I spent Tuesday with a small firm that supplies survey aircraft to order, one customer at a time. Its customers map quarries, forests and power lines. They need an electric fixed-wing survey drone that takes off and lands vertically, because they work from clearings and tracks with no runway. They expect to take 60 a year.

What it must do:
- Have a 3 m span, and carry 1.5 kg for 2.5 hours at 20 m/s, with the climb and the landing on top of that.
- Weigh no more than 18 kg at take-off.
- Stand 3.8 g in gusts and pull-ups, as light aircraft do.
- Touch down at 1 m/s on every flight and at 1.5 m/s now and then, on grass, gravel or tarmac, without bending anything.
- Travel in an estate car, with no piece longer than 1.5 m. The wing and tail must go on and off without tools, and with no cable there to join by hand.
- Still go together at -30 °C, with free controls. We build at 20 °C.

What it must fit:
- The survey camera most of them own. It weighs 0.5 kg, its body is 74 x 100 x 42 mm, and its lens is 62 mm across and 46 mm long. It has four M3 threads in its back, 40 x 60 mm apart, and looks straight down.
- Their chargers, which are for 44.4 V twelve-cell lithium packs.

For our side: we are a workshop for light plastic, plywood and sheet-metal parts. We have no laminating room, so nobody here can lay up glass or carbon.

# The design

**What 16 kg asks of rotors, wing and packs**

I budget 15.0 kg with the 0.5 kg camera, so 16.0 kg (157 N) with the full payload. A wing of 0.75 m² then needs a lift coefficient of 157 / (0.5 x 1.225 x 20² x 0.75) = 0.85 at 20 m/s. At 3.8 g it carries 596 N.

I estimate 400 W in cruise, which is 1,000 Wh in 2.5 h. Hover is dearer. Four 482 mm rotors need 1.47 kW in ideal air, so about 2.6 kW from the packs, and four minutes of it take 173 Wh. Two 15 Ah packs at 44.4 V hold 1,332 Wh.

**Stopped rotors, not tilting ones**

A tail-sitter needs no extra motors, but it stands its wing up in the wind. At 8 m/s, 0.75 m² catches about 35 N while it tries to land in a clearing. Tilting rotors save a motor, but a jammed tilt leaves no way to land. I take four fixed lift rotors and one nose propeller. The lift drives weigh about 0.4 kg each, and that 1.6 kg is idle in cruise. I accept it, because nothing has to tilt between the two ways of flying.

**Where four discs fit**

The rotors stand on two booms 936 mm apart, 308 mm ahead of the wing's root leading edge and 546 mm behind it. Seen from above, the front discs clear the wing's leading edge by 67 mm and the rear ones its trailing edge by 22 mm. In plan, the nose propeller passes the front discs with 37 mm to spare.

The balance point should lie about 96 mm behind the leading edge, so each front rotor carries 41 N in the hover. Each gives 65 N. A 220 rpm/V motor makes 0.0434 Nm per ampere, so its 46 A limit gives 2.0 Nm. Hover takes about 1.3 Nm, which is the motor's continuous rating. It drives directly, and its two ball bearings take the thrust: one 696 alone may carry about 120 N along the shaft.

Each boom is two 22 x 20 mm carbon arms in an aluminium socket under the wing. A front rotor at full thrust puts 65 x 0.352 = 23 Nm into its arm at the socket's mouth, or 69 MPa; the rear arms reach out less. The arms are clamped and pinned, so the rotor stands upright and a broken arm can be changed. Large washers spread the clamp screws' 670 N over the nylon at 12 MPa.

**A wing in four pieces**

Two half-wings would each be 1.4 m long with a boom across them, too bulky for an estate car. I split the wing at 100 and 574 mm from the centre. Carbon joiners carry the bending. At the root gap the 24.9 x 22 mm joiner works without a sleeve: 298 N x 0.54 m = 161 Nm gives 270 MPa. The 15.9 x 12 mm outer joiner sees about 60 Nm and 225 MPa. Wrapped tube should stand at least twice that.

A steel tongue snaps into a nylon latch, two at each joint and twelve in all. A press on the latch's face frees it. Keyed plugs mate as a panel slides home.

**Skins without a laminate**

Large skins are vacuum formed in ASA and trimmed on the router: 1.1 mm on the wing, 1.4 mm on the fuselage. They are formed in halves that release from the tool. Such thin plastic would buckle, so laser-cut ASA webs stand between the skins, with 3 mm plywood ribs. Smaller shells and fittings, tail included, are sintered in PA12, which needs no tooling at 60 sets a year.

ASA shrinks far more than carbon. From 20 to -30 °C, the 366 mm between root and boom loses 366 x 50 x 0.00009 = 1.6 mm. The inner panel's long tubes are therefore bonded only at the boom and slide in the other ribs. The main joiner has 2.5 mm free at each end.

**Tail and controls**

A tail carried on the booms would stretch each inner panel to 943 + 549 = 1,492 mm with its front propeller turned lengthwise, right at the limit, and load its latches. I put a T-tail on the fuselage instead. The upper fin alone is small, so a ventral fin continues it below the cone.

The ailerons have the hardest hinge moment. With a coefficient of 0.3 it is 245 Pa x 0.031 m² x 0.053 m x 0.3 = 0.12 Nm. Elevators and rudder need less than half of that. All five servos are alike, rated 0.4 Nm and 1.0 Nm at stall, and drive one to one through 20 mm arms. Surfaces turn on 2 mm stainless wires that can be drawn out again.

**Landing on the fuselage**

Feet under the pods would stand wider, but every hard landing would pass through booms and latches. I use a nose leg and one bow for both main legs, all 7075 aluminium springs. The fuselage then stands without its wings. The nose propeller clears the floor by 250 - 190 = 60 mm with the springs unloaded. The springs give up to 35 mm at 1 m/s. Clearance at 1.5 m/s, and on grass or gravel, isn't shown: the nose's sink must be worked out, and the legs lengthened if a blade can touch.

The nose leg is a hairpin cut from 12 mm plate, edge-on to the air. The bow is 6 mm thick, tapers from 34 to 16 mm, and has a fairing on each leg.

**Nose drive, power and cables**

The 381 mm propeller sits on a 230 rpm/V motor rated 1.0 Nm, with 1.7 Nm peak. Cruise needs roughly 340 W at 5,500 rpm, or 0.6 Nm.

Four lift controllers at 34 A and one nose controller at 40 A draw 176 A at most, through a 200 A arming plug. Each controller has its own 50 A fuse and leads, so a short doesn't cut the other drives. Looms run beside the fuselage's side plates, through the ribs and inside the booms.

Motors, controllers, propellers, servos, packs, avionics and carbon tube are bought.

**Building and service**

The plywood frame is slotted together and bonded, and its equipment mounts go on. The fuselage halves close round it with the tail. Each wing panel is threaded on its tubes, wired and then skinned. Tongues, sleeves and plugs are bonded with the mating panels pushed home, so they line up. The propellers go on at the very end, and only then the arming plug. The packs lift out as one by a sling. The camera hangs on four dampers and comes out through the belly.

**Check against the brief**

- Span 3 m: met, 3,000 mm.
- Payload 1.5 kg: met in the mass budget. The extra 1 kg moves the balance point about 5 mm.
- 2.5 h at 20 m/s: to be tested. Cruise and four minutes of hover leave 12% of the charge.
- 18 kg: not shown yet. The budget says 16.0 kg, but I fear the parts will come out 0.8 kg over budget, since formed plastic needs webs. With only 1.2 kg left, all parts, cables and glue must first be added up. That mass also takes the hover to 1.3 x 16.8 / 16 = 1.37 Nm, over the motors' continuous rating, so the parts must get lighter or the motors stronger.
- 3.8 g: the joiners hold on paper only if the tube's supplier confirms 540 MPa, twice their 270; skin buckling is to be tested.
- Landing at 1 and 1.5 m/s: to be tested. I estimate about 360 MPa in the nose leg at 1.5 m/s with the rotors still carrying two thirds of the weight, against a yield of 503.
- 1.5 m pieces: met. The longest is an inner panel with its propellers turned lengthwise, 1.34 m; the fuselage is 1.30 m. A packing plan must still show that the whole set fits an estate car.
- No tools or loose cables at wing and tail: met. The battery hatch still needs a driver for two screws.
- -30 °C: to be tested. By calculation the main joiner keeps about 0.9 mm of float; joints and controls still need a cold trial.
- Camera and 44.4 V packs: met. The plate's holes are 40 x 60 mm apart, the belly's opening is 66 mm for the 62 mm lens, and each pack has twelve cells.

Weak spots: the fins are modest, so the autopilot must damp yaw with the rudder. The wire hinges have a little play, so the flutter speed must be worked out before release. With four lift rotors, losing one in the hover loses the aircraft, and its 16 kg could fall on the crew. During take-off and landing everybody therefore stays outside a circle of 80 m radius, and never under the line on which it flies in or out. The autopilot has yet to be set to hover no higher than 40 m, and to stop the other three rotors within a second of such a loss. The fall from 40 m takes 2.9 s. Wind of 8 m/s, the most I allow for take-off or landing, and a second of full sideways thrust, 195 N / 15 kg x 1 s = 13 m/s with the camera alone, carry it at most 8 + 13 / 2 = 14.5 m in that second and 21 x 2.9 = 61 m in the fall. Half the span adds 1.5 m, which makes 77 m. The rotor stop is still to be tested, and the circle may rule out the smallest clearings; I must ask the firm how small its customers' are.

design.py (build123d, millimetres) builds the pieces and their assembly, and ends with product, the parts list, where each made piece names the folder of its shop programs. Its other words: bodies: what moves as one, the first standing still; joins: how the copies of a body hold; joints: a tree, each at 0 in the pose drawn; loops: pins that close a linkage; cables: drawn only; order: each copy with the way it comes from, and how far; show: about six seconds of the product at work; yearly: how many are made in a year; spec: the ratings, loads, sizes and flows of such a product; drives: what moves each axis; tools: tool points with their payload; balances: it walks, flies, swims or balances. Part 1 of 4:

FILE: design.py
"""Electric 4+1 VTOL survey aircraft: four lift rotors on two booms, a nose propeller, a four-panel wing and a T-tail."""

import math
from dataclasses import dataclass
from functools import cache
from typing import Callable

from build123d import *

# x runs along the span, y aft from the root leading edge; heights count from the wing's chord plane.

DATUM = 300  # chord plane above the floor
BOND = 0.1  # glue line, and half of each open seam
SEAM = 0.09  # half of a glued seam between formed shells
PLY = 3
LEAD_IN = 0.6  # on tubes, bores and plugs
SIDES = (1, -1)

# Wing
SPAN, CHORD = 3000, 283
ROOT_X, JOINT_X, TIP_X = 100, 574, 1494
LE_SWEEP, LE_CURVE, TE_CURVE = 46, 82, 43  # how far the outer panel's edges close in toward the tip
WING_THICK, WING_CAMBER = 0.14, 0.036  # four-digit section
SKIN, SKIN_SHEET = 1.1, 1.2
DRAWN_THIN = 0.09  # the share that a tapered upper skin loses where it is drawn deepest
RIB_INSET, STRIP_INSET = SKIN + 2 * SEAM, SKIN + 1.5 * BOND
MAIN_SPAR, OUTER_SPAR, REAR_SPAR = (83, 12.5), (115, 9.5), (195, 8.5)  # y, z
MAIN_SLEEVE_D, OUTER_SLEEVE_D, REAR_SLEEVE_D = 27, 18, 14
# From 20 to -30 C an inner panel shrinks 1.7 along its carbon tubes, and the stub outboard of the boom 0.5; no tube may butt before the latches snap
JOINER_FLOAT, SPAR_FLOAT = 2.5, 4  # free at each end of the main joiner, and between the spars and the centre sleeves
SPAR_PROUD, SLEEVE_SETBACK = 1, 1  # out of the root rib; short of the outer panel's tubes and of the stabiliser's blind holes
INNER_RIB_X = (215, 330, 330 + PLY + BOND)  # doubled where the outer sleeve ends
PLAIN_RIB_X, NOSE_RIB_X = 1390, (860, 1090)
INNER_WEB_Y, WEB_T = (50, 101, 173.5, 221), 1.5  # shear webs, which keep the skins from buckling up to 3.8 g
WEB_GLUE, WEB_SCATTER = {1: 0.18, -1: 0.08}, 0.32  # glue lines above and below, which widen along the tapered skins
STRIP_T, NOSE_LAP, SEAM_LAP = 1, 9, 10  # joining strips behind the seams of wing and fuselage
LOOM_AT, LOOM_D = (148, 9.5), 22  # cable way through the ribs
WING_PLUG_AT, WING_PLUG = (123, 11), (40, 14, 16)  # y, z; width, height, depth
OUTER_PLUG_AT, TAIL_PLUG_AT, SERVO_PLUG = (176.5, 9), (804, 0), (16, 8, 10)
PLUG_NOSE = 5
PITOT_AT, PITOT_HOLE_D, PITOT_MAST, PITOT_TUBE = (930, 178), 8.3, 60, 85  # under the right outer panel, outboard of the rotors' wash

# Latches
ROOT_LATCH_Y, OUTER_LATCH_Y, TAIL_LATCH_Y = (33, 159), (48, 154), (825, 877)
LATCH_FACE = (17, 7, 11.5)  # the dark face: base, tip, length
LATCH_BLOCK, LATCH_SHOULDER, LATCH_ROOT_X, LATCH_ARM_T, LATCH_GAP = (28, 22, 12.4), 1.9, 23, 1.6, 0.5
PAWL_X, PAWL_W, PAWL_BARB = 6, 5.2, 0.7  # its catching face, width, and rise into the tongue
TONGUE_W, TONGUE_T, TONGUE_TOP, TONGUE_REACH = 10, 2, -5.3, 16
KEEPER_X, KEEPER_W, LATCH_ARM_GAP = 13, 5, 1.2  # the finger over the tongue's tip; the room round the arm

# Booms and lift rotors
BOOM_X, BOOM_Z, BOOM_D = 468, -14, 22
FRONT_ROTOR_Y, REAR_ROTOR_Y = -308, 546
ROTOR_ANGLES = (52, -14, -14, -51)  # front right, front left, rear right, rear left
FAIRING = [(16, 12.6, -1.4), (50, 15, 2), (120, 15, 7), (190, 15, 12.5), (230, 15, 13.5), (270, 15, 10), (309, 14, 1)]  # y, radius, crest
SADDLE_HALF, BAND_HALF, SADDLE_WEB = 21, 16.5, 3
FAIRING_BLEND = (21, 20)  # into the trailing edge: half width, length
SOCKET_D, SOCKET_WALL, SOCKET_Y, SOCKET_SLOT_Y, SOCKET_SLOT_W = 25, 1.4, (44, 309), (127, 185), 14
ARM_END_Y, ARM_PIN_IN, PIN_HOLE_D = (118, 196), 18, 3.2  # where the arms end in the socket, and how far from there they are pinned
SOCKET_SLIT, SOCKET_CLAMP_IN = (2, 36), 12  # width, length; the clamp screw's distance from the socket's end
POD_D, POD_Z, POD_WALL = 67, (-15, 43), 1.7
POD_NECK = [(18, 25, 31), (45, 18, 20), (72, 14, 14)]  # y, half width, crest
POD_HOLE_D, POD_HOLE_DROP = 3, 15  # opposite the neck, under the rim
POD_STOP_Y, CLAMP_AT, CLAMP_W, PIN_AT = 36, (61, -18), 16, (19, 46)
POD_SLIT_W, POD_LUG_L = 3, 20  # the neck grips the arm before its lugs meet
CLAMP_LUG_Z, WASHER = -23.5, (9, 3.2, 0.8)  # ISO 7093 washers; at their 0.4 Nm the clamp screws press the nylon with 12 MPa
PLATE_D, PLATE_T, PLATE_Z, PLATE_BOLT_R = 58, 4, 10, 25
POST_D, LIMITER, LIMITER_FLANGE = 10.4, (5, 3.2, 5), (7.5, 1)  # steel sleeves take the plate screws' preload past the nylon: size, bore, grip
LOOM_NOTCH_W = 10  # in the pod's floor, for the controller's leads
LIFT_ESC, LIFT_ESC_FLANGE, LIFT_ESC_SCREW_X = (42, 24, 12), (58, 26, 1.5), 25
POD_INLET, POD_INLET_Y, PLATE_SLOT, PLATE_SLOT_R, BELL_VENT_D, BELL_VENT_R = (22, 11), 21, (20, 10), 19, 13, 20  # the cooling air's way
LIFT_HUB, PROP_SCREW_X, CAP_T, CAP_EDGE = (22, 9), 6, 2.5, 0.8
LIFT_BLADE = [(8, 7, 7, 4, 7), (30, 8, 9, 18, 5), (55, 10, 23, 26, 4.5), (85, 12, 33, 21, 4), (130, 12, 28, 14, 3),
              (180, 9, 19, 10, 2.2), (220, 6, 9, 8.4, 1.4), (241, 2, 2.5, 8, 0.8)]  # radius, lead, trail, pitch, thickness

# Landing gear: two springs under the fuselage, which give 20 to 35 mm at 1 m/s and stay elastic in a drop of 0.2 m at 16 kg
LEAF_W, LEAF_T, LEAF_CORNER, LEAF_END = 34, 6, 6, 12  # the last: from a foot to the leaf's end
FOOT, FOOT_HOLE_D, GEAR_HOLE_D, GEAR_SPACER = (22, 10), 4.5, 6.6, (12, 6.4, 15)
BOW_Y, BOW_SEAT_Z, BOW_NOTCH_Z, BOW_FORMER, BOW_BOLT_X = 325, -155, -142, (80, 38, -80), 22  # the former's seat width, length and top
BOW_FLAT, BOW_ANGLE, BOW_BEND_R, BOW_TIP_W, FOOT_X = 62, 30, 36, 16, 325
NUT_PLATE, NUT_SLOT_WALL = (62, 18), 2.5  # cut from the bow's sheet
LEG_FAIRING, LEG_FAIRING_SKIN, LEG_FAIRING_CLEAR = (7, 18), 1, 8  # ahead of the leaf and behind it; its wall; short of its bends
NOSE_LEG_Y, NOSE_SEAT_Z, NOSE_NOTCH_Z, KEEL_FORMER = -115, -162, -140, (26, 50, -127.1)
BLADE_T, TANG, BLADE_ROOT, TOE = 12, (32, 30), (25, 9), 8  # the tang's length and height; the root's half length and depth; the toe's half length
KNEE_OUTSIDE, KNEE_INSIDE = (175, -35, 31), (169, -36, 16)  # the hairpin's two arcs: aft of the foot, under the seat, radius
TANG_FILLET, LEG_SCREW_AT, KEEL_CHEEK = 2, (-7, 6), 14  # the cross screw, from the seat's middle; how far the former laps the side plates

# Fuselage
HULL = [(-290, 36, -21, -79, -50), (-200, 67, 8, -124, -50), (-100, 88, 31, -153, -50), (0, 91, 44, -162, -50), (110, 92, 47, -163, -50),
        (230, 94, 44, -159, -46), (330, 89, 37, -148, -42), (450, 71, 25, -124, -38), (570, 50, 11, -97, -36), (680, 31, -2, -75, -35),
        (780, 18, -10, -64, -35), (862, 11, -14, -58, -35)]  # y, half width, top, bottom, widest line
NOSE_Y, CONE_Y = HULL[0][0], 680  # the formed halves end where the sintered tail begins
HULL_FULLNESS, HULL_DRAFT = 3, 0.035
HULL_WALL = 1.4
FRAME_INSET = HULL_WALL + 2 * SEAM
BULKHEAD_Y = (-171, 58, 266, 447)  # front faces
BULKHEAD_TOP = (-8, -45, 17, 14)
SIDE_X, SIDE_BOTTOM_Z, DECK_Z, SHELF_Z, LAP_Z = 50, -127, -45, -14, -82
TRAY_Z, TRAY_NOSE = -124, (38, 20)  # leaves 7 over the packs, for their tolerance and swelling; its front's half width and taper
TAB, SLOT_PLAY = 30, 0.2
TRAY_TAB_Y, DECK_TAB_Y, END_TAB_Z = (-60, 25), (100, 240), -75
WAY_AT, WAY_D = (63, -62), 13  # cable and air ways beside the side plates
VENT_Y, VENT_Z, VENT = (490, 504, 518), -72, (6, 28)  # air outlets in the sides, ahead of the tail cone
ARMING_AT, ARMING, BUTTON_AT, BUTTON_D = (83, -34), (36, 18, 14), (195, -50), 12  # under the right wing
ANTENNA_AT, ANTENNA, ANTENNA_HOLE_D = (420, -68), (10, 85), 6.6  # under the belly: y, degrees round the section
HATCH_GAP = (1, 0.8)  # at the ends and along the sill
HATCH_POST_D, HATCH_HOLE_D, HATCH_STOP_X, HATCH_BOSS = 13, 9.5, 24, (10, 10)
HATCH_SLOT = 0.6  # the lid screws' countersinks are this much longer than wide, for the scatter between rim and sill
SILL_T, SEAL_T, SEAL_GAP, SEAL_W = 4, 4, 2.8, 4.5
INSERT_D, INSERT_L, TEE_NUT = 4, 4, (4, 10, 0.8)  # heat-set M3 inserts; the M3 tee nuts' barrel, flange and its thickness

# Cruise drive
THRUST_Z, FIREWALL_T, CRUISE_ANGLE = -50, 4, 36
NOSE_SCREWS, NOSE_RING_T, SHAFT_HOLE_D = (26, 15.5), 10, 12
INLET_X, INLET = 29.5, (18, 6)
SPINNER_D, SPINNER_L, SPINNER_Y, REGISTER = 52, 50, -303, (48.6, 2)
BACKPLATE_T, STUD_L, SPINNER_SEAT, SPINNER_FLOOR = 8, 25, 35, 27
SET_SCREW_Z, SET_SCREW_THREAD_R, SHAFT_FLAT, SHAFT_TAP = -5, 12, (2.5, 5), 7.5  # the flats' height over the axis and length; they lie on solid shaft
CRUISE_HUB, CRUISE_BORE, BLADE_SLOT = (24, 12), 10, (23, 13)
CRUISE_BLADE = [(9, 8, 8, 5, 9), (26, 8.5, 8.5, 26, 6), (50, 14, 12, 36, 5), (85, 17, 15, 28, 4), (125, 16, 13, 21, 3),
                (165, 11, 8, 16, 2), (183, 5, 5.5, 13, 1.3), (190, 2, 2, 12, 0.8)]
CRUISE_ESC, CRUISE_ESC_FLANGE, CRUISE_ESC_Z, CRUISE_ESC_SCREW_X = (68, 34, 17), (92, 34, 2), -86, 41
PHASE_X, PHASE_NOTCH_W = 16, 15  # where its phase leads leave the controller's top
DUCT, DUCT_R, DUCT_ANGLE, DUCT_END_Y = (13, 5), 30, -57, -228  # keeps the motor's leads off its bell

# Tail
TAIL_Z, TAIL_ROOT_X, TAIL_TIP_X, TAIL_ROUND_X = 150, 33, 332, 295
TAIL_LE, TAIL_TE, TAIL_APEX_Y, TAIL_NOTCH_Y, TAIL_NOTCH_X = 764, 943, 886, 923, 25
TAIL_PIVOT_Y, TAIL_RIGGING = 850, 3  # degrees nose down, which trims the wing's camber at 22 m/s
TAIL_THICK, FIN_THICK, TAIL_WALL, FIN_WALL = 0.12, 0.125, 1.0, 1.3
FIN_LE, FIN_RAKE, FIN_TE = 703, 16, 922
VENTRAL = ((-45, 685), (-148, 765))  # a fin under the cone, which doubles the weathercock moment: z and leading edge at root and tip
VENTRAL_THICK, VENTRAL_HOLLOW_Y = 0.08, 900
FIN_FILLET, FIN_FILLET_END = [(-20, 681, 40), (-5, 684, 33), (9, 698, 26), (24, 709, 19), (42, 719, 12)], 830  # z, leading edge, width
BULLET_D, BULLET_Y, BULLET_Z, EYE_D = 24, 737, 146, 19
BULLET_FLARE = [(743, 11.5, 11.4), (754, 14.5, 10.5), (765, 23, 8.5), (788, 27, 6)]  # into the stabiliser: y, half width, half height
TAIL_RODS, TAIL_ROD_REACH = ((790, 8), (851, 5)), 120  # y, diameter
TAIL_LAP = 20  # the cone's spigot in the fuselage

# Servo drives, all five alike
WIRE_D, FLAP_WALL, LUG_T, LUG_R = 2, 0.9, 3, 3.3
WIRE_LEG, WIRE_BEND_R, WIRE_CHAMFER, HINGE_BORE, LUG_BORE, HINGE_FUNNEL = 14, 3, 0.5, 2.2, 2.05, (7, 3.5)
WIRE_FLOAT, WIRE_FLOOR = 3, 2  # free beyond a wire's tip, since the plastic shrinks along it in the cold; the blind hole's floor
WIRE_STEP, WIRE_STEP_ANGLE, WIRE_TOE, TOE_SLOT = 3, 30, 8, (12, 4)  # an aileron wire's leg steps across the panel joint: each rib stops it one way
KNUCKLE, LUG_PLAY = 9, (1.6, 0.3, 1.6)  # half a knuckle's length; the middle lug alone locates a surface
HEEL, HEEL_Z, HEEL_SCREW_Y = (12, 7), -150, 850.4  # under the ventral fin: width, depth
HINGE_BUSH_D, BUSH_PRESS, BUSH_LUG_R = 3.5, 0.05, 4  # in the ailerons' lugs
LUG_CHEEK = (14, 1.6)  # on each side of a lug's rib: length, thickness
LINK_SPAN, ARM_R, ARM_T, BALL_L, EYE_L, ROD_L = 60, 20, 2.5, 6, 15, 44
HORN_T, NUT_POCKET, NUT_POCKET_FLATS = 4.3, 1.6, 4.1
HORN_NOTCH = (11, 7.5)  # in the lip ahead of a horn: width, depth from the hinge
COVER_X, COVER_Y, COVER_T, PILOT_D = (-41, 11), 32, 1.5, 1.7
COVER_SCREWS = [(x, y) for x in (-37, 7) for y in (-28, 28)]
SERVO_X, SERVO_Y, SERVO_T, SERVO_LUGS = (-35, -3), (-21, 9), 10, [(-9, -24.6), (-9, 12.6)]

# Equipment
PACK, PACK_Y, STRAP_Y, STRAP_W, STRAP_LAP = (90, 212, 62), -56, (-105, -10), 20, 58
GUIDE, GUIDE_Y, GUIDE_LEAD_IN = (3.9, 8, 100), (-90, 43), 16  # keep the packs within 1 of the middle
PACK_OUTLET, SLING_W, SLING_T, SLING_RISE = (15, 7.5, 14), 25, 1, 22
PAYLOAD_Y, PAYLOAD_PLATE, DAMPER_AT, DAMPER = 172, (76, 120, 2), (26, 54), (10, 15)
CAMERA, LENS, CAMERA_SCREWS = (74, 100, 42), (62, 46), (20, 30)
BUS_VOLTS = 44.4
STANDOFF_L, PCB_T, BOARD_CORNER = 8, 1.6, 3
POWER_BOARD, POWER_BOARD_Y, POWER_HOLES = (84, 108), 170, (37, 49)
SERVO_BOARD, SERVO_BOARD_Y, SERVO_HOLES = (84, 90), 317, (37, 40)
TERMINAL, TERMINAL_HOLE_D, TAG_T, TAG_L, TAG_D = (13, 8), 8.2, 1.5, 21, 10  # M5 screw terminals and the leads' ring tags
TERMINALS = {"battery +": (28, -38), "battery -": (-28, -38)}  # farther apart than both tags reach
BRANCH_X = {"cruise": 0, "front right": 23, "rear right": 35, "front left": -23, "rear left": -35}  # a fuse and a keyed plug for each controller
BRANCH_Y, BRANCH_HOLE_D, BRANCH_PLUG_H = {"+": 5, "-": 12.2}, 4.5, 16  # XT60
POWER_PADS = {"servo board": (24, 28), "autopilot": (13, 49), "radio": (26, 49),
              **{f"{name} {pole}": (x, y) for name, x in BRANCH_X.items() for pole, y in BRANCH_Y.items()}}
SERVO_PADS = {"supply": (-2, -39), "nose": (26, -39), "radio": (15, -39), "right": (36, 10), "left": (-36, 10),
              "tail": (0, 31.5), "autopilot": (0, 40.5), "camera": (-26, -39), "standby": (29, 40.5)}
AUTOPILOT, AUTOPILOT_Y, RADIO, RADIO_Y, GNSS, GNSS_Y = (44, 70, 16), 410, (60, 30, 15), 248, (46, 15), 420
PACK_SOCKET_AT, PACK_SOCKET, PACK_PLUG_L = (26, 13), (24, 12, 12), 22  # in the side plates, just over the packs

WING = Pos(0, 0, DATUM)
CUT = Mode.SUBTRACT
UP = (Align.CENTER, Align.CENTER, Align.MIN)


# Features that the pieces share

def slab(x, y, z, mode=Mode.ADD):
    """A block between two values on each axis."""
    with Locations((min(x), min(y), min(z))):
        Box(*(abs(b - a) for a, b in (x, y, z)), align=Align.MIN, mode=mode)


def rod(d, start, end, mode=Mode.ADD):
    """A cylinder from one point to another."""
    way = Vector(end) - Vector(start)
    with Locations(Plane(origin=start, z_dir=way)):
        Cylinder(d / 2, way.length, align=UP, mode=mode)


def bore(d, start, end):
    rod(d, start, end, CUT)


def funnel(wide, narrow, start, end):
    """A lead-in from one point to another."""
    way = Vector(end) - Vector(start)
    with Locations(Plane(origin=start, z_dir=way)):
        Cone(wide / 2, narrow / 2, way.length, align=UP, mode=CUT)


def turned(*corners, mode=Mode.ADD):
    """A profile of (radius, z) corners, revolved about z."""
    revolve(Face(Wire.make_polygon([(r, 0, z) for r, z in corners])), Axis.Z, mode=mode)


def curve(points):
    return Edge.make_spline([Vector(p) for p in points], parameters=list(range(len(points))))


def closed(*runs):
    """Curves through runs of points, each tied to the next by a straight edge unless they meet."""
    edges = []
    for run, following in zip(runs, runs[1:] + runs[:1]):
        edges.append(curve(run))
        if (Vector(run[-1]) - Vector(following[0])).length > 1e-6:
            edges.append(Edge.make_line(run[-1], following[0]))
    return Wire(edges)


def steps(a, b, count):
    return [a + (b - a) * k / count for k in range(count + 1)]


def corners(x, y):
    return [(sx * x, sy * y) for sx in SIDES for sy in SIDES]


def faired(rows):
    """The natural cubic through rows, as a function of their first column."""
    at = [r[0] for r in rows]
    bend = [[0.0] * len(rows[0]) for _ in rows]
    for _ in range(40):
        for i in range(1, len(rows) - 1):
            a, b = at[i] - at[i - 1], at[i + 1] - at[i]
            bend[i] = [(6 * ((n - v) / b - (v - p) / a) - a * bp - b * bn) / (2 * (a + b))
                       for p, v, n, bp, bn in zip(rows[i - 1], rows[i], rows[i + 1], bend[i - 1], bend[i + 1])]

    def row(y):
        i = sum(y > knot for knot in at[1:-1])
        h = at[i + 1] - at[i]
        t = (y - at[i]) / h
        return [(1 - t) * p + t * n + h * h / 6 * (((1 - t) ** 3 - 1 + t) * bp + (t ** 3 - t) * bn)
                for p, n, bp, bn in zip(rows[i], rows[i + 1], bend[i], bend[i + 1])][1:]
    return row


def left(piece):
    """The other hand of a piece."""
    with BuildPart() as other:
        add(piece)
        mirror(about=Plane.YZ, mode=Mode.REPLACE)
    return other.part


def plate(sketch, thickness=PLY):
    with BuildPart() as sheet:
        extrude(sketch, amount=thickness, dir=(0, 0, 1))
    return sheet.part


# Aerofoils

def crest(u):
    """1 where a section is thickest, falling to 0 toward both edges."""
    return math.exp(-((abs(u) - 0.58) / 0.15) ** 2)


@dataclass(frozen=True)
class Foil:
    """A four-digit aerofoil with a blunt trailing edge, in (y, z)."""
    le: float
    te: float
    thick: float
    camber: float = 0
    edge: float = 0.6

    def point(self, u, inset=0):
        """u runs from -1 at the lower trailing edge, through 0 at the nose, to 1."""
        if inset:
            way = (self.point(u + 1e-4) - self.point(u - 1e-4)).normalized()
            return self.point(u) + Vector(way.Y, -way.X) * inset
        s, chord = u * u, self.te - self.le
        half = 5 * self.thick * chord * (0.2969 * abs(u) - 0.126 * s - 0.3516 * s ** 2 + 0.2843 * s ** 3 - 0.1036 * s ** 4) + self.edge * s
        arch = self.camber * chord * (1 - ((s - 0.4) / (0.4 if s < 0.4 else 0.6)) ** 2)
        return Vector(self.le + chord * s, arch + math.copysign(half, u))

    def u(self, y):
        return math.sqrt((y - self.le) / (self.te - self.le))

    def height(self, y, side=1, inset=0):
        return self.point(side * self.u(y), inset).Y

    def middle(self, y):
        return (self.height(y) + self.height(y, -1)) / 2

    def depth(self, y):
        return self.height(y) - self.height(y, -1)

    def slope(self, y, side=1):
        return math.degrees(math.atan(self.height(y + 0.5, side) - self.height(y - 0.5, side)))

    def outline(self, inset=0, end=None, relief=0):
        """From the upper rear end round the nose to the lower one; relief is room for glue at the crests."""
        last = self.u(end or self.te)
        points = [self.point(u, inset + relief * crest(u)) for u in steps(last, -last, 28)]
        return [((end or self.te) if k in (0, 28) else p.X, p.Y) for k, p in enumerate(points)]

    def section(self, x, inset=0, end=None):
        return closed([(x, y, z) for y, z in self.outline(inset, end)])

    def face(self, inset=0, end=None, relief=0):
        return Face(closed(self.outline(inset, end, relief)[::-1]))

    def nose(self, inset, lap):
        """Round the leading edge, as far as lap behind it."""
        last = self.u(self.le + lap)
        return [tuple(self.point(u, inset))[:2] for u in steps(last, -last, 8)]

    def half(self, x, side, inset=0):
        """One skin's line, from the seam at the nose to the trailing edge."""
        thin = DRAWN_THIN if side > 0 and x > JOINT_X + PLY else 0
        between = [self.point(side * u, inset * (1 - thin * crest(u))) for u in steps(0, 1, 16)[1:-1]]
        return [(x, self.le + inset, side * SEAM), *((x, p.X, p.Y) for p in between), (x, self.te, side * (self.edge - inset))]


def wing_foil(x=0):
    s = max(x - JOINT_X, 0) / (TIP_X - JOINT_X)
    return Foil(LE_SWEEP * s + LE_CURVE * s ** 5.5, CHORD - TE_CURVE * s * s, WING_THICK, WING_CAMBER, SKIN + SEAM)


def tail_foil(x=TAIL_ROOT_X):
    s, tip = max(x - TAIL_ROOT_X, 0) / (TAIL_TIP_X - TAIL_ROOT_X), max(x - TAIL_ROUND_X, 0) / (TAIL_TIP_X - TAIL_ROUND_X)
    return Foil(TAIL_APEX_Y - (TAIL_APEX_Y - TAIL_LE) * math.sqrt(1 - s ** 2.6), TAIL_APEX_Y + (TAIL_TE - TAIL_APEX_Y) * math.sqrt(1 - tip * tip), TAIL_THICK)


def fin_foil(z):
    return Foil(FIN_LE + z * math.tan(math.radians(FIN_RAKE)), FIN_TE, FIN_THICK)


def ventral_foil(z):
    (top, root), (bottom, tip) = VENTRAL
    return Foil(root + (tip - root) * (z - top) / (bottom - top), FIN_TE, VENTRAL_THICK)


@dataclass(frozen=True)
class Flap:
    """A control surface and its servo, in a frame whose x is the span and whose -z is the servo's side."""
    frame: Location
    foil: Callable
    ends: tuple
    hinge_y: float
    lugs: tuple
    horn_x: float
    pad_z: float
    pad_tilt: float
    throw: float
    wire_from: float
    gap: float = 1  # at each end
    link_side: int = 1  # which way the link stands off the horn
    lug_r: float = LUG_R

    def pivot(self, x):
        a, b = (self.foil(end).middle(self.hinge_y) for end in self.ends)
        return Vector(x, self.hinge_y, a + (b - a) * (x - self.ends[0]) / (self.ends[1] - self.ends[0]))

    def radius(self, x):
        return self.foil(x).depth(self.hinge_y) / 2

    @property
    def wire_to(self):
        """The wire's tip lies in a blind hole in the last knuckle."""
        return self.lugs[-1] + KNUCKLE

    def pad(self, side=1):
        """The seat of the servo's cover; z points into the surface."""
        return Pos(side * self.horn_x, self.hinge_y - LINK_SPAN, self.pad_z) * Rot(self.pad_tilt, 0, 0) * Rot(0, 0, 0 if side > 0 else 180)

    def horn_eye(self):
        tilt = math.radians(self.pad_tilt)
        return self.pivot(self.horn_x) + Vector(0, math.sin(tilt), -math.cos(tilt)) * ARM_R


TAIL = Pos(0, TAIL_PIVOT_Y, TAIL_Z) * Rot(TAIL_RIGGING, 0, 0) * Pos(0, -TAIL_PIVOT_Y, 0)
FIN = Plane((0, 0, 0), x_dir=(0, 0, 1), z_dir=(-1, 0, 0)).location
AILERON = Flap(Location(), wing_foil, (680, 1270), 220, (740, 975, 1200), 818, -5.6, 3, 20, JOINT_X + 1.5, 2, lug_r=BUSH_LUG_R)
ELEVATOR = Flap(TAIL, tail_foil, (40, 291), 899, (62, 150, 268), 174, -7.8, 0, 20, TAIL_ROOT_X + 1.3)
RUDDER = Flap(FIN, fin_foil, (-58, 135), 866, (-33, 35, 98), 123, -8.4, 0, 25, HEEL_Z + 1, link_side=-1)
AILERON_SPAR_Y, AILERON_LIP, LIP_T = 206, 5, 0.9
OUTER_WEBS = ((62, NOSE_RIB_X[1]), (100, AILERON.lugs[2]), (150, PLAIN_RIB_X))  # y, and the rib that each ends on


def latch_seat(foil, x, y, side=1):
    """On the upper surface at a seam; x points outboard."""
    return Pos(side * x, y, foil.height(y)) * Rot(foil.slope(y), 0, 0) * Rot(0, 0, 0 if side > 0 else 180)


def latch_face(grow=0):
    base, tip, length = LATCH_FACE
    back = -3 if grow else BOND
    with BuildSketch() as face:
        Polygon((back, -base / 2 - grow), (1.5, -base / 2 - grow), (length + grow, -tip / 2 - grow), (length + grow, tip / 2 + grow),
                (1.5, base / 2 + grow), (back, base / 2 + grow), align=None)
        fillet(face.vertices().group_by(Axis.X)[-1], 1.5 + grow)
    return face.sketch


def latch_cut(foil, y, width, top, bottom):
    """The outline in a rib of something that lies square to the upper surface."""
    return Pos(y, foil.height(y)) * Rot(0, 0, foil.slope(y)) * Face(Wire.make_polygon([(-width / 2, bottom), (width / 2, bottom), (width / 2, top),
                                                                                       (-width / 2, top)]))


def tongue_slot(foil, y):
    return latch_cut(foil, y, TONGUE_W + 2 * BOND, TONGUE_TOP + BOND, TONGUE_TOP - TONGUE_T - BOND)


def plug_hole(at, size):
    return Pos(*at) * Face.make_rect(size[0] + 2 * BOND, size[1] + 2 * BOND)


# The fuselage's lines

hull_row = faired(HULL)


def hull_point(y, angle):
    half, top, bottom, widest = hull_row(y)
    c, s = math.cos(angle), math.sin(angle)
    r = (abs(c) ** HULL_FULLNESS + abs(s) ** HULL_FULLNESS) ** (-1 / HULL_FULLNESS)
    return Vector(half * r * c, y, widest + r * s * ((top - widest if s > 0 else widest - bottom) - HULL_DRAFT * half * r * c))


def hull_line(y, inset=0, seam=0):
    """The right half of a section, from the top to the keel."""
    line = []
    for angle in steps(math.pi / 2, -math.pi / 2, 18):
        along = (hull_point(y, angle + 1e-4) - hull_point(y, angle - 1e-4)).normalized()
        out = Vector(along.Z, 0, -along.X)
        p = hull_point(y, angle) - out * inset * math.hypot(1, (hull_point(y + 0.5, angle) - hull_point(y - 0.5, angle)).dot(out))
        line.append((p.X, y, p.Z))
    return [(seam, *line[0][1:]), *line[1:-1], (seam, *line[-1][1:])]


def hull_stations(front, rear):
    return steps(front, rear, max(3, round((rear - front) / 35)))


def hull_section(y, inset=0):
    line = hull_line(y, inset)
    return closed(line, [(-x, y, z) for x, y, z in line[::-1]])


@cache
def hull(front, rear, inset=0):
    return Solid.make_loft([hull_section(y, inset) for y in hull_stations(front, rear)])


def hull_face(y, inset=0):
    """A section as a flat outline in (x, z)."""
    line = [(x, z) for x, _, z in hull_line(y, inset)]
    return Face(closed(line[::-1], [(-x, z) for x, z in line]))


@dataclass(frozen=True)
class Hatch:
    """A cover and its opening; lengths run along the sill from the front edge."""
    front: tuple
    rear: tuple
    opening: tuple  # from, to, half width in front, half width behind
    screws: tuple  # on the centre line: how far along, and the height of the head's seat
    up: int = 1

    @property
    def sealed(self):
        """The belly cover is open round the lens, and drains there."""
        return self.up > 0

    @property
    def length(self):
        return math.dist(self.front, self.rear)

    @property
    def place(self):
        rake = math.degrees(math.atan2(self.rear[1] - self.front[1], self.rear[0] - self.front[0]))
        return Pos(0, *self.front) * Rot(rake, 0, 0) * Rot(0, 0 if self.up > 0 else 180, 0)

    def hull(self, inset=0):
        return hull(self.front[0] - 20, self.rear[0] + 20, inset).transform_shape(Plane(self.place).forward_transform)

    def hole(self, grow=0):
        front, rear, wide, narrow = self.opening
        with BuildSketch() as hole:
            Polygon((wide + grow, front - grow), (narrow + grow, rear + grow), (-narrow - grow, rear + grow), (-wide - grow, front - grow), align=None)
            fillet(hole.vertices(), 3 + grow)
        return hole.sketch


BATTERY_HATCH = Hatch((-200, -5), (76, 36.7), (35, 262, 49.5, 48.5), ((20, 12), (272, 10.5)))
AVIONICS_HATCH = Hatch((98, 38), (425, 15), (19, 308, 45, 44), ((8, 9.2), (319, 12)))
CAMERA_HATCH = Hatch((92, -140), (252, -140), (19, 141, 50, 50), ((8, SILL_T), (149, SILL_T)), -1)  # its screws fit one way round only
HATCHES = (BATTERY_HATCH, AVIONICS_HATCH, CAMERA_HATCH)
LENS_HOLE_D = LENS[0] + 4
GEAR_NOTCHES, NOTCH_R = ((NOSE_LEG_Y, KEEL_FORMER[1], NOSE_NOTCH_Z), (BOW_Y, BOW_FORMER[1], BOW_NOTCH_Z)), 7  # y, length, top


# Fuselage

def hull_windows(side):
    """What the router cuts through a half, in (y, z)."""
    with BuildSketch() as windows:
        for at, d in ((MAIN_SPAR, MAIN_SLEEVE_D), (REAR_SPAR, REAR_SLEEVE_D)):
            with Locations(at):
                Circle(d / 2 + BOND)
        with Locations(WING_PLUG_AT):
            RectangleRounded(WING_PLUG[0] + 6, WING_PLUG[1] + 6, 4)
        with Locations([(y, VENT_Z) for y in VENT_Y]):
            SlotOverall(VENT[1], VENT[0], rotation=90)
        if side > 0:
            with Locations(ARMING_AT):
                RectangleRounded(ARMING[0] + 2 * BOND, ARMING[1] + 2 * BOND, 3)
            with Locations(BUTTON_AT):
                Circle(BUTTON_D / 2 + BOND)
    return windows.sketch


def antenna_seat(side=1):
    """On the belly's outside; z points out."""
    y, angle = ANTENNA_AT[0], math.radians(ANTENNA_AT[1])
    at = hull_point(y, angle)
    out = (hull_point(y + 0.1, angle) - at).cross(hull_point(y, angle + 0.001) - at)
    return Plane((side * at.X, at.Y, at.Z), z_dir=(side * out.X, out.Y, out.Z))


def gear_notch(y, length, top, grow=0):
    """Where a former's foot passes the belly, in (y, z)."""
    with BuildSketch() as notch:
        with Locations((y, top + grow)):
            RectangleRounded(length + 2 * grow, 40, NOTCH_R + grow, align=(Align.CENTER, Align.MAX))
    return notch.sketch


def hatch_notch(hatch):
    gap, drop = HATCH_GAP
    with BuildSketch() as notch:
        with Locations((-gap, -drop)):
            RectangleRounded(hatch.length + 2 * gap, 60, 2.6, align=Align.MIN)
    return notch.sketch


def fuselage_half(side):
    with BuildPart() as half:
        add(Solid.make_loft([closed(hull_line(y, 0, SEAM), hull_line(y, HULL_WALL, SEAM)[::-1]) for y in hull_stations(NOSE_Y + BOND, CONE_Y - BOND)]))
        for hatch in HATCHES:
            extrude(hatch.place * (Plane.YZ * hatch_notch(hatch)), amount=120, both=True, mode=CUT)
        extrude(Plane.YZ * hull_windows(side), amount=ROOT_X, dir=(1, 0, 0), mode=CUT)
        for notch in GEAR_NOTCHES:
            extrude(Plane.YZ * gear_notch(*notch, BOND), amount=ROOT_X, dir=(1, 0, 0), mode=CUT)
        bore(ANTENNA_HOLE_D, *(antenna_seat().from_local_coords((0, 0, z)) for z in (-4, 2)))
    return half.part


def make_fuselage_right():
    return fuselage_half(1)


def make_fuselage_left():
    return left(fuselage_half(-1))


def seam_strip(front, rear, up):
    """Bonded behind the seam of the two halves, along the spine or the keel."""
    with BuildPart() as strip:
        add(hull(front - 2, rear + 2, FRAME_INSET))
        add(hull(front - 4, rear + 4, FRAME_INSET + STRIP_T), mode=CUT)
        slab((-SEAM_LAP, SEAM_LAP), (front, rear), (THRUST_Z, up * DATUM), Mode.INTERSECT)
    return strip.part


def make_nose_spine_strip():
    return seam_strip(NOSE_Y + NOSE_RING_T + 1, BATTERY_HATCH.front[0] - 6, 1)


def make_tail_spine_strip():
    return seam_strip(AVIONICS_HATCH.rear[0] + 6, CONE_Y - TAIL_LAP - 1, 1)


def make_chin_strip():
    return seam_strip(NOSE_Y + NOSE_RING_T + 1, NOSE_LEG_Y - KEEL_FORMER[1] / 2 - 1, -1)


def make_front_keel_strip():
    return seam_strip(NOSE_LEG_Y + KEEL_FORMER[1] / 2 + 1, CAMERA_HATCH.front[0] - 5, -1)


def make_middle_keel_strip():
    return seam_strip(CAMERA_HATCH.rear[0] + 5, BOW_Y - BOW_FORMER[1] / 2 - 1, -1)


def make_rear_keel_strip():
    return seam_strip(BOW_Y + BOW_FORMER[1] / 2 + 1, CONE_Y - TAIL_LAP - 1, -1)


def hatch_shell(hatch):
    with BuildPart() as shell:
        add(hatch.hull())
        add(hatch.hull(HULL_WALL), mode=CUT)
        slab((-120, 120), (0, hatch.length), (BOND, 60), Mode.INTERSECT)
        for y, _ in hatch.screws:
            bore(HATCH_HOLE_D, (0, y, 0), (0, y, 60))
        if hatch is CAMERA_HATCH:
            bore(LENS_HOLE_D, (0, hatch.length / 2, 0), (0, hatch.length / 2, 60))
    return shell.part


def hatch_rim(hatch):
    """The frame bonded inside a cover; the screws bear on its posts, which on top rise flush through the shell."""
    with BuildPart() as rim:
        slab((-120, 120), (0.5, hatch.length - 0.5), (0, SILL_T))
        extrude(hatch.hole(), amount=SILL_T, mode=CUT)
        for y, _ in hatch.screws:
            rod(HATCH_POST_D, (0, y, 0), (0, y, 40))
        add(hatch.hull(FRAME_INSET), mode=Mode.INTERSECT)
        for y, seat in hatch.screws:
            if hatch.sealed:
                add(Solid.make_cylinder(HATCH_HOLE_D / 2 - 0.25, 40, Plane((0, y, 0))) & hatch.hull())
                for width, rise, taper in ((3.4, -seat, 0), (6.72, -1.66, 45), (6.72, 40, 0)):  # shank, cone and head of an ISO 10642 M3
                    with BuildSketch(Plane((0, y, seat))):
                        SlotCenterToCenter(HATCH_SLOT, width, rotation=90)
                    extrude(amount=rise, taper=taper, mode=CUT)
            else:
                bore(3.4, (0, y, 0), (0, y, seat))
                bore(8, (0, y, seat), (0, y, 40))
    return rim.part


def hatch_sill(hatch):
    """The ledge bonded in the fuselage under a cover; its bosses take the inserts in blind holes and limit the seal's squeeze."""
    top, (boss, depth) = -SEAL_GAP if hatch.sealed else 0, HATCH_BOSS
    with BuildPart() as sill:
        slab((-120, 120), (-4, hatch.length + 4), (top - SILL_T, top))
        add(hatch.hull(FRAME_INSET), mode=Mode.INTERSECT)
        extrude(hatch.hole(), amount=-depth, mode=CUT)
        for y, _ in hatch.screws:
            rod(boss, (0, y, -depth), (0, y, 0))
            bore(INSERT_D, (0, y, 0), (0, y, 1.5 - depth))
            for side in SIDES if hatch.sealed else ():
                rod(8, (side * HATCH_STOP_X, y, top), (side * HATCH_STOP_X, y, 0))
    return sill.part


def hatch_seal(hatch):
    with BuildSketch() as ring:
        add(hatch.hole(SEAL_W + 0.3))
        add(hatch.hole(0.3), mode=CUT)
    return plate(ring.sketch, SEAL_T)


def make_battery_hatch():
    return hatch_shell(BATTERY_HATCH)


def make_avionics_hatch():
    return hatch_shell(AVIONICS_HATCH)


def make_camera_hatch():
    return hatch_shell(CAMERA_HATCH)


def make_battery_rim():
    return hatch_rim(BATTERY_HATCH)


def make_avionics_rim():
    return hatch_rim(AVIONICS_HATCH)


def make_camera_rim():
    return hatch_rim(CAMERA_HATCH)


def make_battery_sill():
    return hatch_sill(BATTERY_HATCH)


def make_avionics_sill():
    return hatch_sill(AVIONICS_HATCH)


def make_camera_sill():
    return hatch_sill(CAMERA_HATCH)


def make_battery_seal():
    return hatch_seal(BATTERY_HATCH)


def make_avionics_seal():
    return hatch_seal(AVIONICS_HATCH)


def bulkhead(number, windows, slots, ways=True, holes=()):
    """windows: (x, z, width, height) with round corners; slots: the same, for tabs; holes: (x, z, diameter)."""
    y = BULKHEAD_Y[number]
    with BuildSketch() as frame:
        add(hull_face(y if number < 2 else y + PLY, FRAME_INSET))
        with Locations((0, BULKHEAD_TOP[number])):
            Rectangle(300, 100, align=(Align.CENTER, Align.MIN), mode=CUT)
        for x, z, width, height in windows:
            with Locations((x, z)):
                RectangleRounded(width, height, 7, mode=CUT)
        for x, z, width, height in slots:
            with Locations((x, z)):
                Rectangle(width + SLOT_PLAY, height + SLOT_PLAY, mode=CUT)
        if ways:
            with Locations([(side * WAY_AT[0], WAY_AT[1]) for side in SIDES]):
                Circle(WAY_D / 2, mode=CUT)
        for x, z, d in holes:
            with Locations((x, z)):
                Circle(d / 2, mode=CUT)
        with Locations((0, hull_row(y + PLY / 2)[2])):  # the keel strip passes
            Rectangle(2 * SEAM_LAP + 1, 2 * (FRAME_INSET + STRIP_T + 1.5), mode=CUT)
    return plate(frame.sketch)


END_SLOTS = [(side * (SIDE_X + PLY / 2), END_TAB_Z, PLY, TAB) for side in SIDES]
TRAY_SLOT, SHELF_SLOT = (0, DECK_Z - PLY / 2, TAB, PLY), (0, SHELF_Z - PLY / 2, TAB, PLY)


def make_nose_bulkhead():
    """The cruise controller is screwed to its back, and comes out through the battery bay; its phase leads pass the notch over its window."""
    window, notch = (0, CRUISE_ESC_Z, CRUISE_ESC[0] + 1, CRUISE_ESC[1] + 1), (PHASE_X, CRUISE_ESC_Z + CRUISE_ESC[1] / 2 + 5, PHASE_NOTCH_W, 18)
    return bulkhead(0, [(side * 22, -40, 36, 44) for side in SIDES], [*END_SLOTS, window, notch],
                    holes=[(side * CRUISE_ESC_SCREW_X, CRUISE_ESC_Z, TEE_NUT[0]) for side in SIDES])


def make_spar_bulkhead():
    laps = [(side * (SIDE_X + PLY / 2), LAP_Z + 25, PLY, 50) for side in SIDES]
    return bulkhead(1, [(0, -96, 80, 36), (0, -140, 80, 22)], laps)


def make_bay_bulkhead():
    return bulkhead(2, [(0, -15, 116, 44), (0, -100, 80, 80)], [*END_SLOTS, TRAY_SLOT])


def make_tail_bulkhead():
    return bulkhead(3, [(0, -31.5, 76, 17), (0, -82, 72, 52)], [TRAY_SLOT, SHELF_SLOT], ways=False)


def make_side_plate():
    """Carries both spar sleeves, the battery tray and the deck; the looms pass its windows."""
    front, rear = BULKHEAD_Y[0] + PLY, BULKHEAD_Y[2]
    with BuildSketch() as side:
        Polygon((front, -112), (front + 26, SIDE_BOTTOM_Z), (rear, SIDE_BOTTOM_Z), (rear, 15), (REAR_SPAR[0] + 15, 22), (MAIN_SPAR[0], 24),
                (BULKHEAD_Y[1], 18), (8, 18), (-14, -20), (front, -20), align=None)
        with Locations([(y, TRAY_Z - PLY / 2) for y in TRAY_TAB_Y]):  # ears under the tray's tabs
            RectangleRounded(TAB + 20, PLY + 14, 6)
        with Locations(MAIN_SPAR):
            Circle(MAIN_SLEEVE_D / 2 + 4)
            Circle(MAIN_SLEEVE_D / 2 + BOND, mode=CUT)
        with Locations(REAR_SPAR):
            Circle(REAR_SLEEVE_D / 2 + BOND, mode=CUT)
        with Locations((front, END_TAB_Z), (rear, END_TAB_Z)):
            Rectangle(2 * PLY, TAB)
        with Locations([(y, TRAY_Z - PLY / 2) for y in TRAY_TAB_Y] + [(y, DECK_Z - PLY / 2) for y in DECK_TAB_Y]):
            Rectangle(TAB + SLOT_PLAY, PLY + SLOT_PLAY, mode=CUT)
        with Locations((BULKHEAD_Y[1] + PLY / 2, LAP_Z)):
            Rectangle(PLY + SLOT_PLAY, 60, align=(Align.CENTER, Align.MAX), mode=CUT)
        with Locations([(y, -70) for y in (-124, -56, 12)]):
            RectangleRounded(54, 70, 10, mode=CUT)
        with Locations([(y, -84) for y in (108, 168, 228)]):
            RectangleRounded(48, 58, 10, mode=CUT)
        add(plug_hole(PACK_SOCKET_AT, PACK_SOCKET), mode=CUT)
        with Locations((84, -25)):
            RectangleRounded(36, 30, 8, mode=CUT)
        with Locations((146, -14)):
            RectangleRounded(76, 52, 10, mode=CUT)
        with Locations((230, -20)):
            RectangleRounded(48, 36, 10, mode=CUT)
    return plate(side.sketch)


def make_battery_tray():
    front, rear = BULKHEAD_Y[0] + PLY, BULKHEAD_Y[1]
    with BuildSketch() as tray:
        edge = [(TRAY_NOSE[0], front), (SIDE_X, front + TRAY_NOSE[1]), (SIDE_X, rear)]
        Polygon(*edge, *((-x, y) for x, y in edge[::-1]), align=None)
        with Locations([(0, y) for y in TRAY_TAB_Y]):
            Rectangle(2 * (SIDE_X + PLY), TAB)
        with Locations([(side * SIDE_X, y) for side in SIDES for y in STRAP_Y]):
            Rectangle(2 * (SIDE_X - PACK[0] / 2), STRAP_W + 2, mode=CUT)
        with Locations((0, -142), (0, -32), (0, 28)):
            SlotOverall(66, 26, mode=CUT)
    return plate(tray.sketch)


def make_pack_guide():
    """Stands on the tray against a side plate, at x = 0; its slope leads the packs in."""
    thick, width, height = GUIDE
    with BuildPart() as guide:
        with BuildSketch(Plane.XZ):
            Polygon((0, 0), (0, height), (-1, height), (-thick, height - GUIDE_LEAD_IN), (-thick, 0), align=None)
        extrude(amount=width / 2, both=True)
    return guide.part


def gear_former(y, size, notch, seat):
    """A solid frame with a foot, which passes the belly and seats a spring."""
    width, length, top = size
    ends = (y - length / 2, y + length / 2)
    with BuildPart() as foot:
        add(hull(y - length, y + length))
        slab((-ROOT_X, ROOT_X), ends, (seat, notch), Mode.INTERSECT)
        slab((-width / 2, width / 2), ends, (seat, notch))
        extrude(Plane.YZ * gear_notch(y, length, notch), amount=ROOT_X, both=True, mode=Mode.INTERSECT)
    with BuildPart() as former:
        add(hull(y - length, y + length, FRAME_INSET))
        slab((-ROOT_X, ROOT_X), ends, (seat, top), Mode.INTERSECT)
        add(foot.part)
    return former.part


def make_keel_former():
    """A solid socket for the nose leg's tang. It leads the landing load and the foot's drag into the belly and both side plates,
    and stays clear of the battery tray and its strap."""
    (width, length, top), y = KEEL_FORMER, NOSE_LEG_Y
    ends, cheek, socket_top = (y - length / 2, y + length / 2), SIDE_X + PLY + BOND, NOSE_SEAT_Z + TANG[1]
    screw_y, screw_z = y + LEG_SCREW_AT[0], NOSE_SEAT_Z + LEG_SCREW_AT[1]
    with BuildPart() as former:
        add(gear_former(y, KEEL_FORMER, NOSE_NOTCH_Z, NOSE_SEAT_Z))
        fillet(former.edges().filter_by(Axis.Z).filter_by(lambda edge: edge.center().Z < NOSE_SEAT_Z + 12), 5)
        for side in SIDES:
            slab((side * cheek, side * (cheek + PLY)), (ends[0] + PLY, ends[1]), (top - 1, top + KEEL_CHEEK))
        slab((1 - SIDE_X, SIDE_X - 1), ends, (socket_top + 1, top), CUT)
        slab((-BLADE_T / 2 - BOND, BLADE_T / 2 + BOND), (y - TANG[0] / 2 - BOND, y + TANG[0] / 2 + BOND), (NOSE_SEAT_Z, top), CUT)
        with BuildSketch(Plane.YZ):  # the mouth clears the tang's fillets
            mouth = [(TANG[0] / 2 + TANG_FILLET + BOND, NOSE_SEAT_Z), (TANG[0] / 2, NOSE_SEAT_Z + TANG_FILLET + BOND)]
            Polygon(*((y + along, z) for along, z in mouth), *((y - along, z) for along, z in mouth[::-1]), align=None)
        extrude(amount=BLADE_T / 2 + BOND, both=True, mode=CUT)
        bore(3.4, (-width / 2, screw_y, screw_z), (width / 2, screw_y, screw_z))
    return former.part


BOW_BOLTS, NUT_PLATE_Z = [(side * BOW_BOLT_X, 0) for side in SIDES], BOW_SEAT_Z + GEAR_SPACER[2]

def make_bow_former():
    """Hollow between two webs. The nut plate lies in a roofed slot; the screws draw it down on two spacers, so that their preload doesn't pass the nylon."""
    front, half, rear = BOW_Y - BOW_FORMER[1] / 2, NUT_PLATE[0] / 2 + BOND, BOW_Y + NUT_PLATE[1] / 2 + BOND
    roof = NUT_PLATE_Z + LEAF_T + 2 * BOND
    with BuildPart() as room:
        add(hull(BOW_Y - BOW_FORMER[1], BOW_Y + BOW_FORMER[1], FRAME_INSET + 1.5))
        slab((-ROOT_X, ROOT_X), (front + PLY, front + BOW_FORMER[1] - PLY), (BOW_NOTCH_Z + 2, 0), Mode.INTERSECT)
    with BuildPart() as former:
        add(gear_former(BOW_Y, BOW_FORMER, BOW_NOTCH_Z, BOW_SEAT_Z))
        add(room.part, mode=CUT)
        slab((-half - NUT_SLOT_WALL, half + NUT_SLOT_WALL), (front, rear + NUT_SLOT_WALL), (BOW_NOTCH_Z + 1, roof + NUT_SLOT_WALL))
        slab((-half, half), (front, rear), (NUT_PLATE_Z, roof), CUT)
        for x, _ in BOW_BOLTS:
            bore(GEAR_SPACER[0] + 2 * BOND, (x, BOW_Y, BOW_SEAT_Z), (x, BOW_Y, roof + NUT_SLOT_WALL))
        for x in (-46, 0, 46):  # for air and the antennas' leads
            bore(34, (x, BOW_Y - BOW_FORMER[1], -106), (x, BOW_Y + BOW_FORMER[1], -106))
    return former.part


def make_nut_plate():
    """Tapped M6 for the bow's two screws."""
    with BuildSketch() as bar:
        RectangleRounded(*NUT_PLATE, 3)
        with Locations(BOW_BOLTS):
            Circle(3, mode=CUT)
    return plate(bar.sketch, LEAF_T)


def about(y, spots):
    return [(sx, y + sy) for sx, sy in corners(*spots)]


def make_deck():
    """Carries the power board and the radio; the camera hangs under it."""
    front, rear = BULKHEAD_Y[1] + PLY, BULKHEAD_Y[2]
    with BuildSketch() as deck:
        with Locations((0, front)):
            Rectangle(2 * SIDE_X, rear - front, align=(Align.CENTER, Align.MIN))
        with Locations([(0, y) for y in DECK_TAB_Y]):
            Rectangle(2 * (SIDE_X + PLY), TAB)
        with Locations(about(POWER_BOARD_Y, POWER_HOLES) + about(PAYLOAD_Y, DAMPER_AT)):
            Circle(1.7, mode=CUT)
        with Locations((0, 104)):
            RectangleRounded(36, 48, 8, mode=CUT)
        with Locations((0, 178)):
            RectangleRounded(54, 76, 8, mode=CUT)
    return plate(deck.sketch)


def make_avionics_tray():
    front, rear = BULKHEAD_Y[2] + PLY, BULKHEAD_Y[3]
    with BuildSketch() as tray:
        Polygon((44, front), (44, front + 95), (30, rear), (-30, rear), (-44, front + 95), (-44, front), align=None)
        with Locations((0, front), (0, rear)):
            Rectangle(TAB, 2 * PLY)
        with Locations(about(SERVO_BOARD_Y, SERVO_HOLES)):
            Circle(1.7, mode=CUT)
        with Locations((0, SERVO_BOARD_Y)):
            RectangleRounded(56, 70, 8, mode=CUT)
    return plate(tray.sketch)


def make_receiver_shelf():
    rear = BULKHEAD_Y[3]
    with BuildSketch() as shelf:
        with Locations((0, GNSS_Y)):
            Circle(GNSS[0] / 2 + 2)
            Rectangle(GNSS[0] + 4, rear - GNSS_Y, align=(Align.CENTER, Align.MIN))
        with Locations((0, rear)):
            Rectangle(TAB, 2 * PLY)
    return plate(shelf.sketch)


CENTRE_SLEEVE_X = ROOT_X - SPAR_PROUD - SPAR_FLOAT


@cache
def make_root_fitting_right():
    """Fairs the wing into the fuselage, and holds the wing's socket and both tongues. The sleeves end deep in its bosses, clear of the spars."""
    foil, face = wing_foil(), ROOT_X - BOND
    flared = [(50, -22, CHORD + 34), (84, -6, CHORD + 7), (face, 0, CHORD)]
    with BuildPart() as fitting:
        add(Solid.make_loft([Foil(le, te, WING_THICK * CHORD / (te - le), WING_CAMBER * CHORD / (te - le), foil.edge).section(x) for x, le, te in flared]))
        extrude(Plane.YZ.offset(face - PLY) * foil.face(2.2, 250), amount=60, dir=(-1, 0, 0), mode=CUT)
        for at, d in ((MAIN_SPAR, MAIN_SLEEVE_D), (REAR_SPAR, REAR_SLEEVE_D)):
            rod(d + 3.6, (SIDE_X, *at), (face - 1, *at))
            bore(d + 2 * BOND, (SIDE_X, *at), (ROOT_X, *at))
            bore(d + 0.8, (CENTRE_SLEEVE_X, *at), (ROOT_X, *at))
        add(hull(-60, 340, -BOND), mode=CUT)
        for hole in (plug_hole(WING_PLUG_AT, WING_PLUG), *(tongue_slot(foil, y) for y in ROOT_LATCH_Y)):
            extrude(Plane.YZ.offset(ROOT_X) * hole, amount=PLY + 1, dir=(-1, 0, 0), mode=CUT)
    return fitting.part


def make_root_fitting_left():
    return left(make_root_fitting_right())


def tube(d, inside, length):
    with BuildPart() as stock:
        with BuildSketch():
            Circle(d / 2)
            if inside:
                Circle(inside / 2, mode=CUT)
        extrude(amount=length)
    return stock.part


TOE_Z = FOOT[1] - DATUM - NOSE_SEAT_Z  # its sole, under the nose leg's seat
BOW_DROP = DATUM + BOW_SEAT_Z - FOOT[1] - LEAF_T
BOW_KNEE = BOW_FLAT + BOW_DROP / math.tan(math.radians(BOW_ANGLE))
BOW_TANGENT = (BOW_BEND_R + LEAF_T) * math.tan(math.radians(BOW_ANGLE / 2))  # from a bend's outer corner to where it begins
BOW_OFFSET = LEAF_T * math.tan(math.radians(BOW_ANGLE / 2))  # from an upper corner to the lower one
BOW_TAPER = (BOW_FLAT + BOW_TANGENT * math.cos(math.radians(BOW_ANGLE)), BOW_KNEE - BOW_TANGENT)


def hairpin(top, knee, bottom):
    """What two tangents enclose, which run from two points round an arc behind them."""
    x, y, r = knee

    def touch(p, side):
        angle = math.atan2(y - p[1], x - p[0]) + side * math.acos(-r / math.dist(p, (x, y)))
        return x + r * math.cos(angle), y + r * math.sin(angle)

    with BuildSketch() as inside:
        with BuildLine():
            ThreePointArc(touch(top, 1), (x + r, y), touch(bottom, -1))
            Polyline(touch(bottom, -1), bottom, top, touch(top, 1))
        make_face()
    return inside.sketch


def nose_leg_outline():
    """x points aft; the origin is the middle of the seat, on which the shoulders on both sides of the tang bear."""
    (half, depth), toe_top = BLADE_ROOT, TOE_Z + LEAF_T
    with BuildSketch() as blade:
        add(hairpin((half, 0), KNEE_OUTSIDE, (TOE, TOE_Z)))
        with Locations((0, -depth / 2)):
            Rectangle(2 * half, depth)
        with Locations((0, TOE_Z + LEAF_T / 2)):
            Rectangle(2 * TOE + 2, LEAF_T)
        add(hairpin((half, -depth), KNEE_INSIDE, (TOE, toe_top)), mode=CUT)
        Polygon((0, -depth), (0, toe_top), (TOE, toe_top), (half, -depth), align=None, mode=CUT)
        Rectangle(*TANG, align=(Align.CENTER, Align.MIN))
        fillet(blade.vertices().group_by(Axis.X)[0].sort_by(Axis.Y)[0], depth - 3)
        fillet(blade.vertices().filter_by(lambda corner: abs(abs(corner.X) - TANG[0] / 2) < BOND), TANG_FILLET)
    return blade.sketch


def make_nose_leg():
    """A hairpin spring cut from plate, which stands edge-on to the air; both arms deepen toward the knee, so that they are evenly stressed."""
    with BuildPart() as leg:
        extrude(nose_leg_outline(), amount=BLADE_T, dir=(0, 0, 1))
        bore(3.4, (*LEG_SCREW_AT, 0), (*LEG_SCREW_AT, BLADE_T))
        bore(FOOT_HOLE_D, (0, TOE_Z, BLADE_T / 2), (0, TOE_Z + LEAF_T, BLADE_T / 2))
    return leg.part


def make_gear_bow():
    """One leaf for both main legs, tapered toward the feet; z = 0 is the seat."""
    (root, knee), end = BOW_TAPER, FOOT_X + LEAF_END
    with BuildPart() as bow:
        with BuildSketch(Plane.XZ) as leaf:
            Polygon((0, 0), (0, -LEAF_T), (BOW_FLAT - BOW_OFFSET, -LEAF_T), (BOW_KNEE - BOW_OFFSET, -BOW_DROP - LEAF_T), (end, -BOW_DROP - LEAF_T),
                    (end, -BOW_DROP), (BOW_KNEE, -BOW_DROP), (BOW_FLAT, 0), align=None)
            for x, outside in ((BOW_FLAT, 1), (BOW_FLAT - BOW_OFFSET, 0), (BOW_KNEE, 0), (BOW_KNEE - BOW_OFFSET, 1)):
                fillet(leaf.vertices().filter_by_position(Axis.X, x - 0.01, x + 0.01), BOW_BEND_R + outside * LEAF_T)
        extrude(amount=LEAF_W / 2, both=True)
        with BuildSketch() as plan:
            edge = [(0, LEAF_W / 2), (root, LEAF_W / 2), (knee, BOW_TIP_W / 2), (end, BOW_TIP_W / 2)]
            Polygon(*((x, -y) for x, y in edge), *edge[::-1], align=None)
            fillet(plan.vertices().group_by(Axis.X)[-1], LEAF_CORNER)
            for x, d in ((BOW_BOLT_X, GEAR_HOLE_D), (FOOT_X, FOOT_HOLE_D)):
                with Locations((x, 0)):
                    Circle(d / 2, mode=CUT)
        extrude(amount=-DATUM, mode=Mode.INTERSECT)
        mirror(about=Plane.YZ)
    return bow.part


BOW_SLOPE = Pos(BOW_FLAT, 0, 0) * Rot(0, BOW_ANGLE, 0)  # on the leaf's upper face; x runs down the leg


@cache
def make_leg_fairing_right():
    """A shell bonded over the straight of a main leg; it gives the leaf a round nose and a fine tail."""
    (nose, tail), (root, knee), cos = LEG_FAIRING, BOW_TAPER, math.cos(math.radians(BOW_ANGLE))
    top, lip = BOND + LEG_FAIRING_SKIN, LEG_FAIRING_SKIN - LEAF_T
    middle = (top - LEAF_T) / 2

    def section(x):
        half = (LEAF_W + (BOW_TIP_W - LEAF_W) * (BOW_FLAT + x * cos - root) / (knee - root)) / 2 + BOND
        outside, inside = ([(x, -half - 1 - (nose - 1 - wall) * math.sin(a), middle + (top - middle - wall) * math.cos(a)) for a in steps(math.pi, 0, 8)]
                           for wall in (0, LEG_FAIRING_SKIN))
        back = [(half + 1, top), (half + tail, middle + 0.5), (half + tail, middle - 0.5), (half + 1, -LEAF_T), (half, -LEAF_T), (half, lip),
                (half + 1, lip), (half + 0.7 * tail, middle - 0.5), (half + 0.7 * tail, middle + 0.5), (half + 1, BOND)]
        lines = ([outside[-1], *((x, y, z) for y, z in back), inside[-1]], [inside[0], (x, -half, lip), (x, -half, -LEAF_T), outside[0]])
        behind, ahead = (Wire.make_polygon(line, close=False).edges() for line in lines)
        return Wire([curve(outside), *behind, curve(inside[::-1]), *ahead])

    with BuildPart() as fairing:
        add(Solid.make_loft([section(x) for x in (BOW_TANGENT + LEG_FAIRING_CLEAR, (BOW_KNEE - BOW_FLAT) / cos - BOW_TANGENT - LEG_FAIRING_CLEAR)], ruled=True))
    return fairing.part


def make_leg_fairing_left():
    return left(make_leg_fairing_right())


def make_payload_plate():
    with BuildSketch() as carrier:
        RectangleRounded(*PAYLOAD_PLATE[:2], 8)
        with Locations(corners(*DAMPER_AT) + corners(*CAMERA_SCREWS)):
            Circle(1.7, mode=CUT)
        RectangleRounded(26, 76, 8, mode=CUT)
    return plate(carrier.sketch, PAYLOAD_PLATE[2])


def board(size, holes, leads=()):
    with BuildSketch() as outline:
        RectangleRounded(*size, BOARD_CORNER)
        with Locations(corners(*holes)):
            Circle(1.6, mode=CUT)
        for at, d in leads:
            with Locations(at):
                Circle(d / 2, mode=CUT)
    return plate(outline.sketch, PCB_T)


def make_power_board():
    """The battery's terminals and the five controllers' plugs are soldered through it."""
    plugs = [((x, y), BRANCH_HOLE_D) for x in BRANCH_X.values() for y in BRANCH_Y.values()]
    return board(POWER_BOARD, POWER_HOLES, [*((at, TERMINAL_HOLE_D) for at in TERMINALS.values()), *plugs])


def make_servo_board():
    return board(SERVO_BOARD, SERVO_HOLES)


# Wing

def fairing_half_width(y, z):
    """Of the boom's fairing, at a height above the chord plane."""
    radius, top = faired(FAIRING)(y)
    return radius * math.sqrt(max(1 - ((z - BOOM_Z) / (top - BOOM_Z)) ** 2, 0))


def crest_notch():
    """Where the boom's fairing rises through the upper skin."""
    foil = wing_foil()
    edge = [(max(fairing_half_width(y, foil.height(y) - RIB_INSET) + 0.4, 2.5), y) for y in steps(222, CHORD, 5)]
    flank, (r, tip) = [*edge, (edge[-1][0] + 0.3, CHORD + 12)], edge[0]
    other = [(-x, y) for x, y in flank[::-1]]
    return Pos(BOOM_X, 0) * Face(Wire([curve(flank), Edge.make_line(flank[-1], other[0]), curve(other),
                                       Edge.make_three_point_arc(other[-1], (0, tip - r), flank[0])]))


def latch_notches(x, places):
    return [Pos(x, y - 0.1) * latch_face(0.45) for y in places]


def aileron_bay():
    (inner, outer), front = AILERON.ends, AILERON.hinge_y - AILERON_LIP
    with BuildSketch() as bay:
        with Locations((inner, front)):
            RectangleRounded(outer - inner, 80, 2, align=Align.MIN)
    return bay.sketch


def horn_notch():
    with BuildSketch() as notch:
        with Locations((AILERON.horn_x, AILERON.hinge_y)):
            RectangleRounded(HORN_NOTCH[0], 2 * HORN_NOTCH[1] + 3, 2)
    return notch.sketch
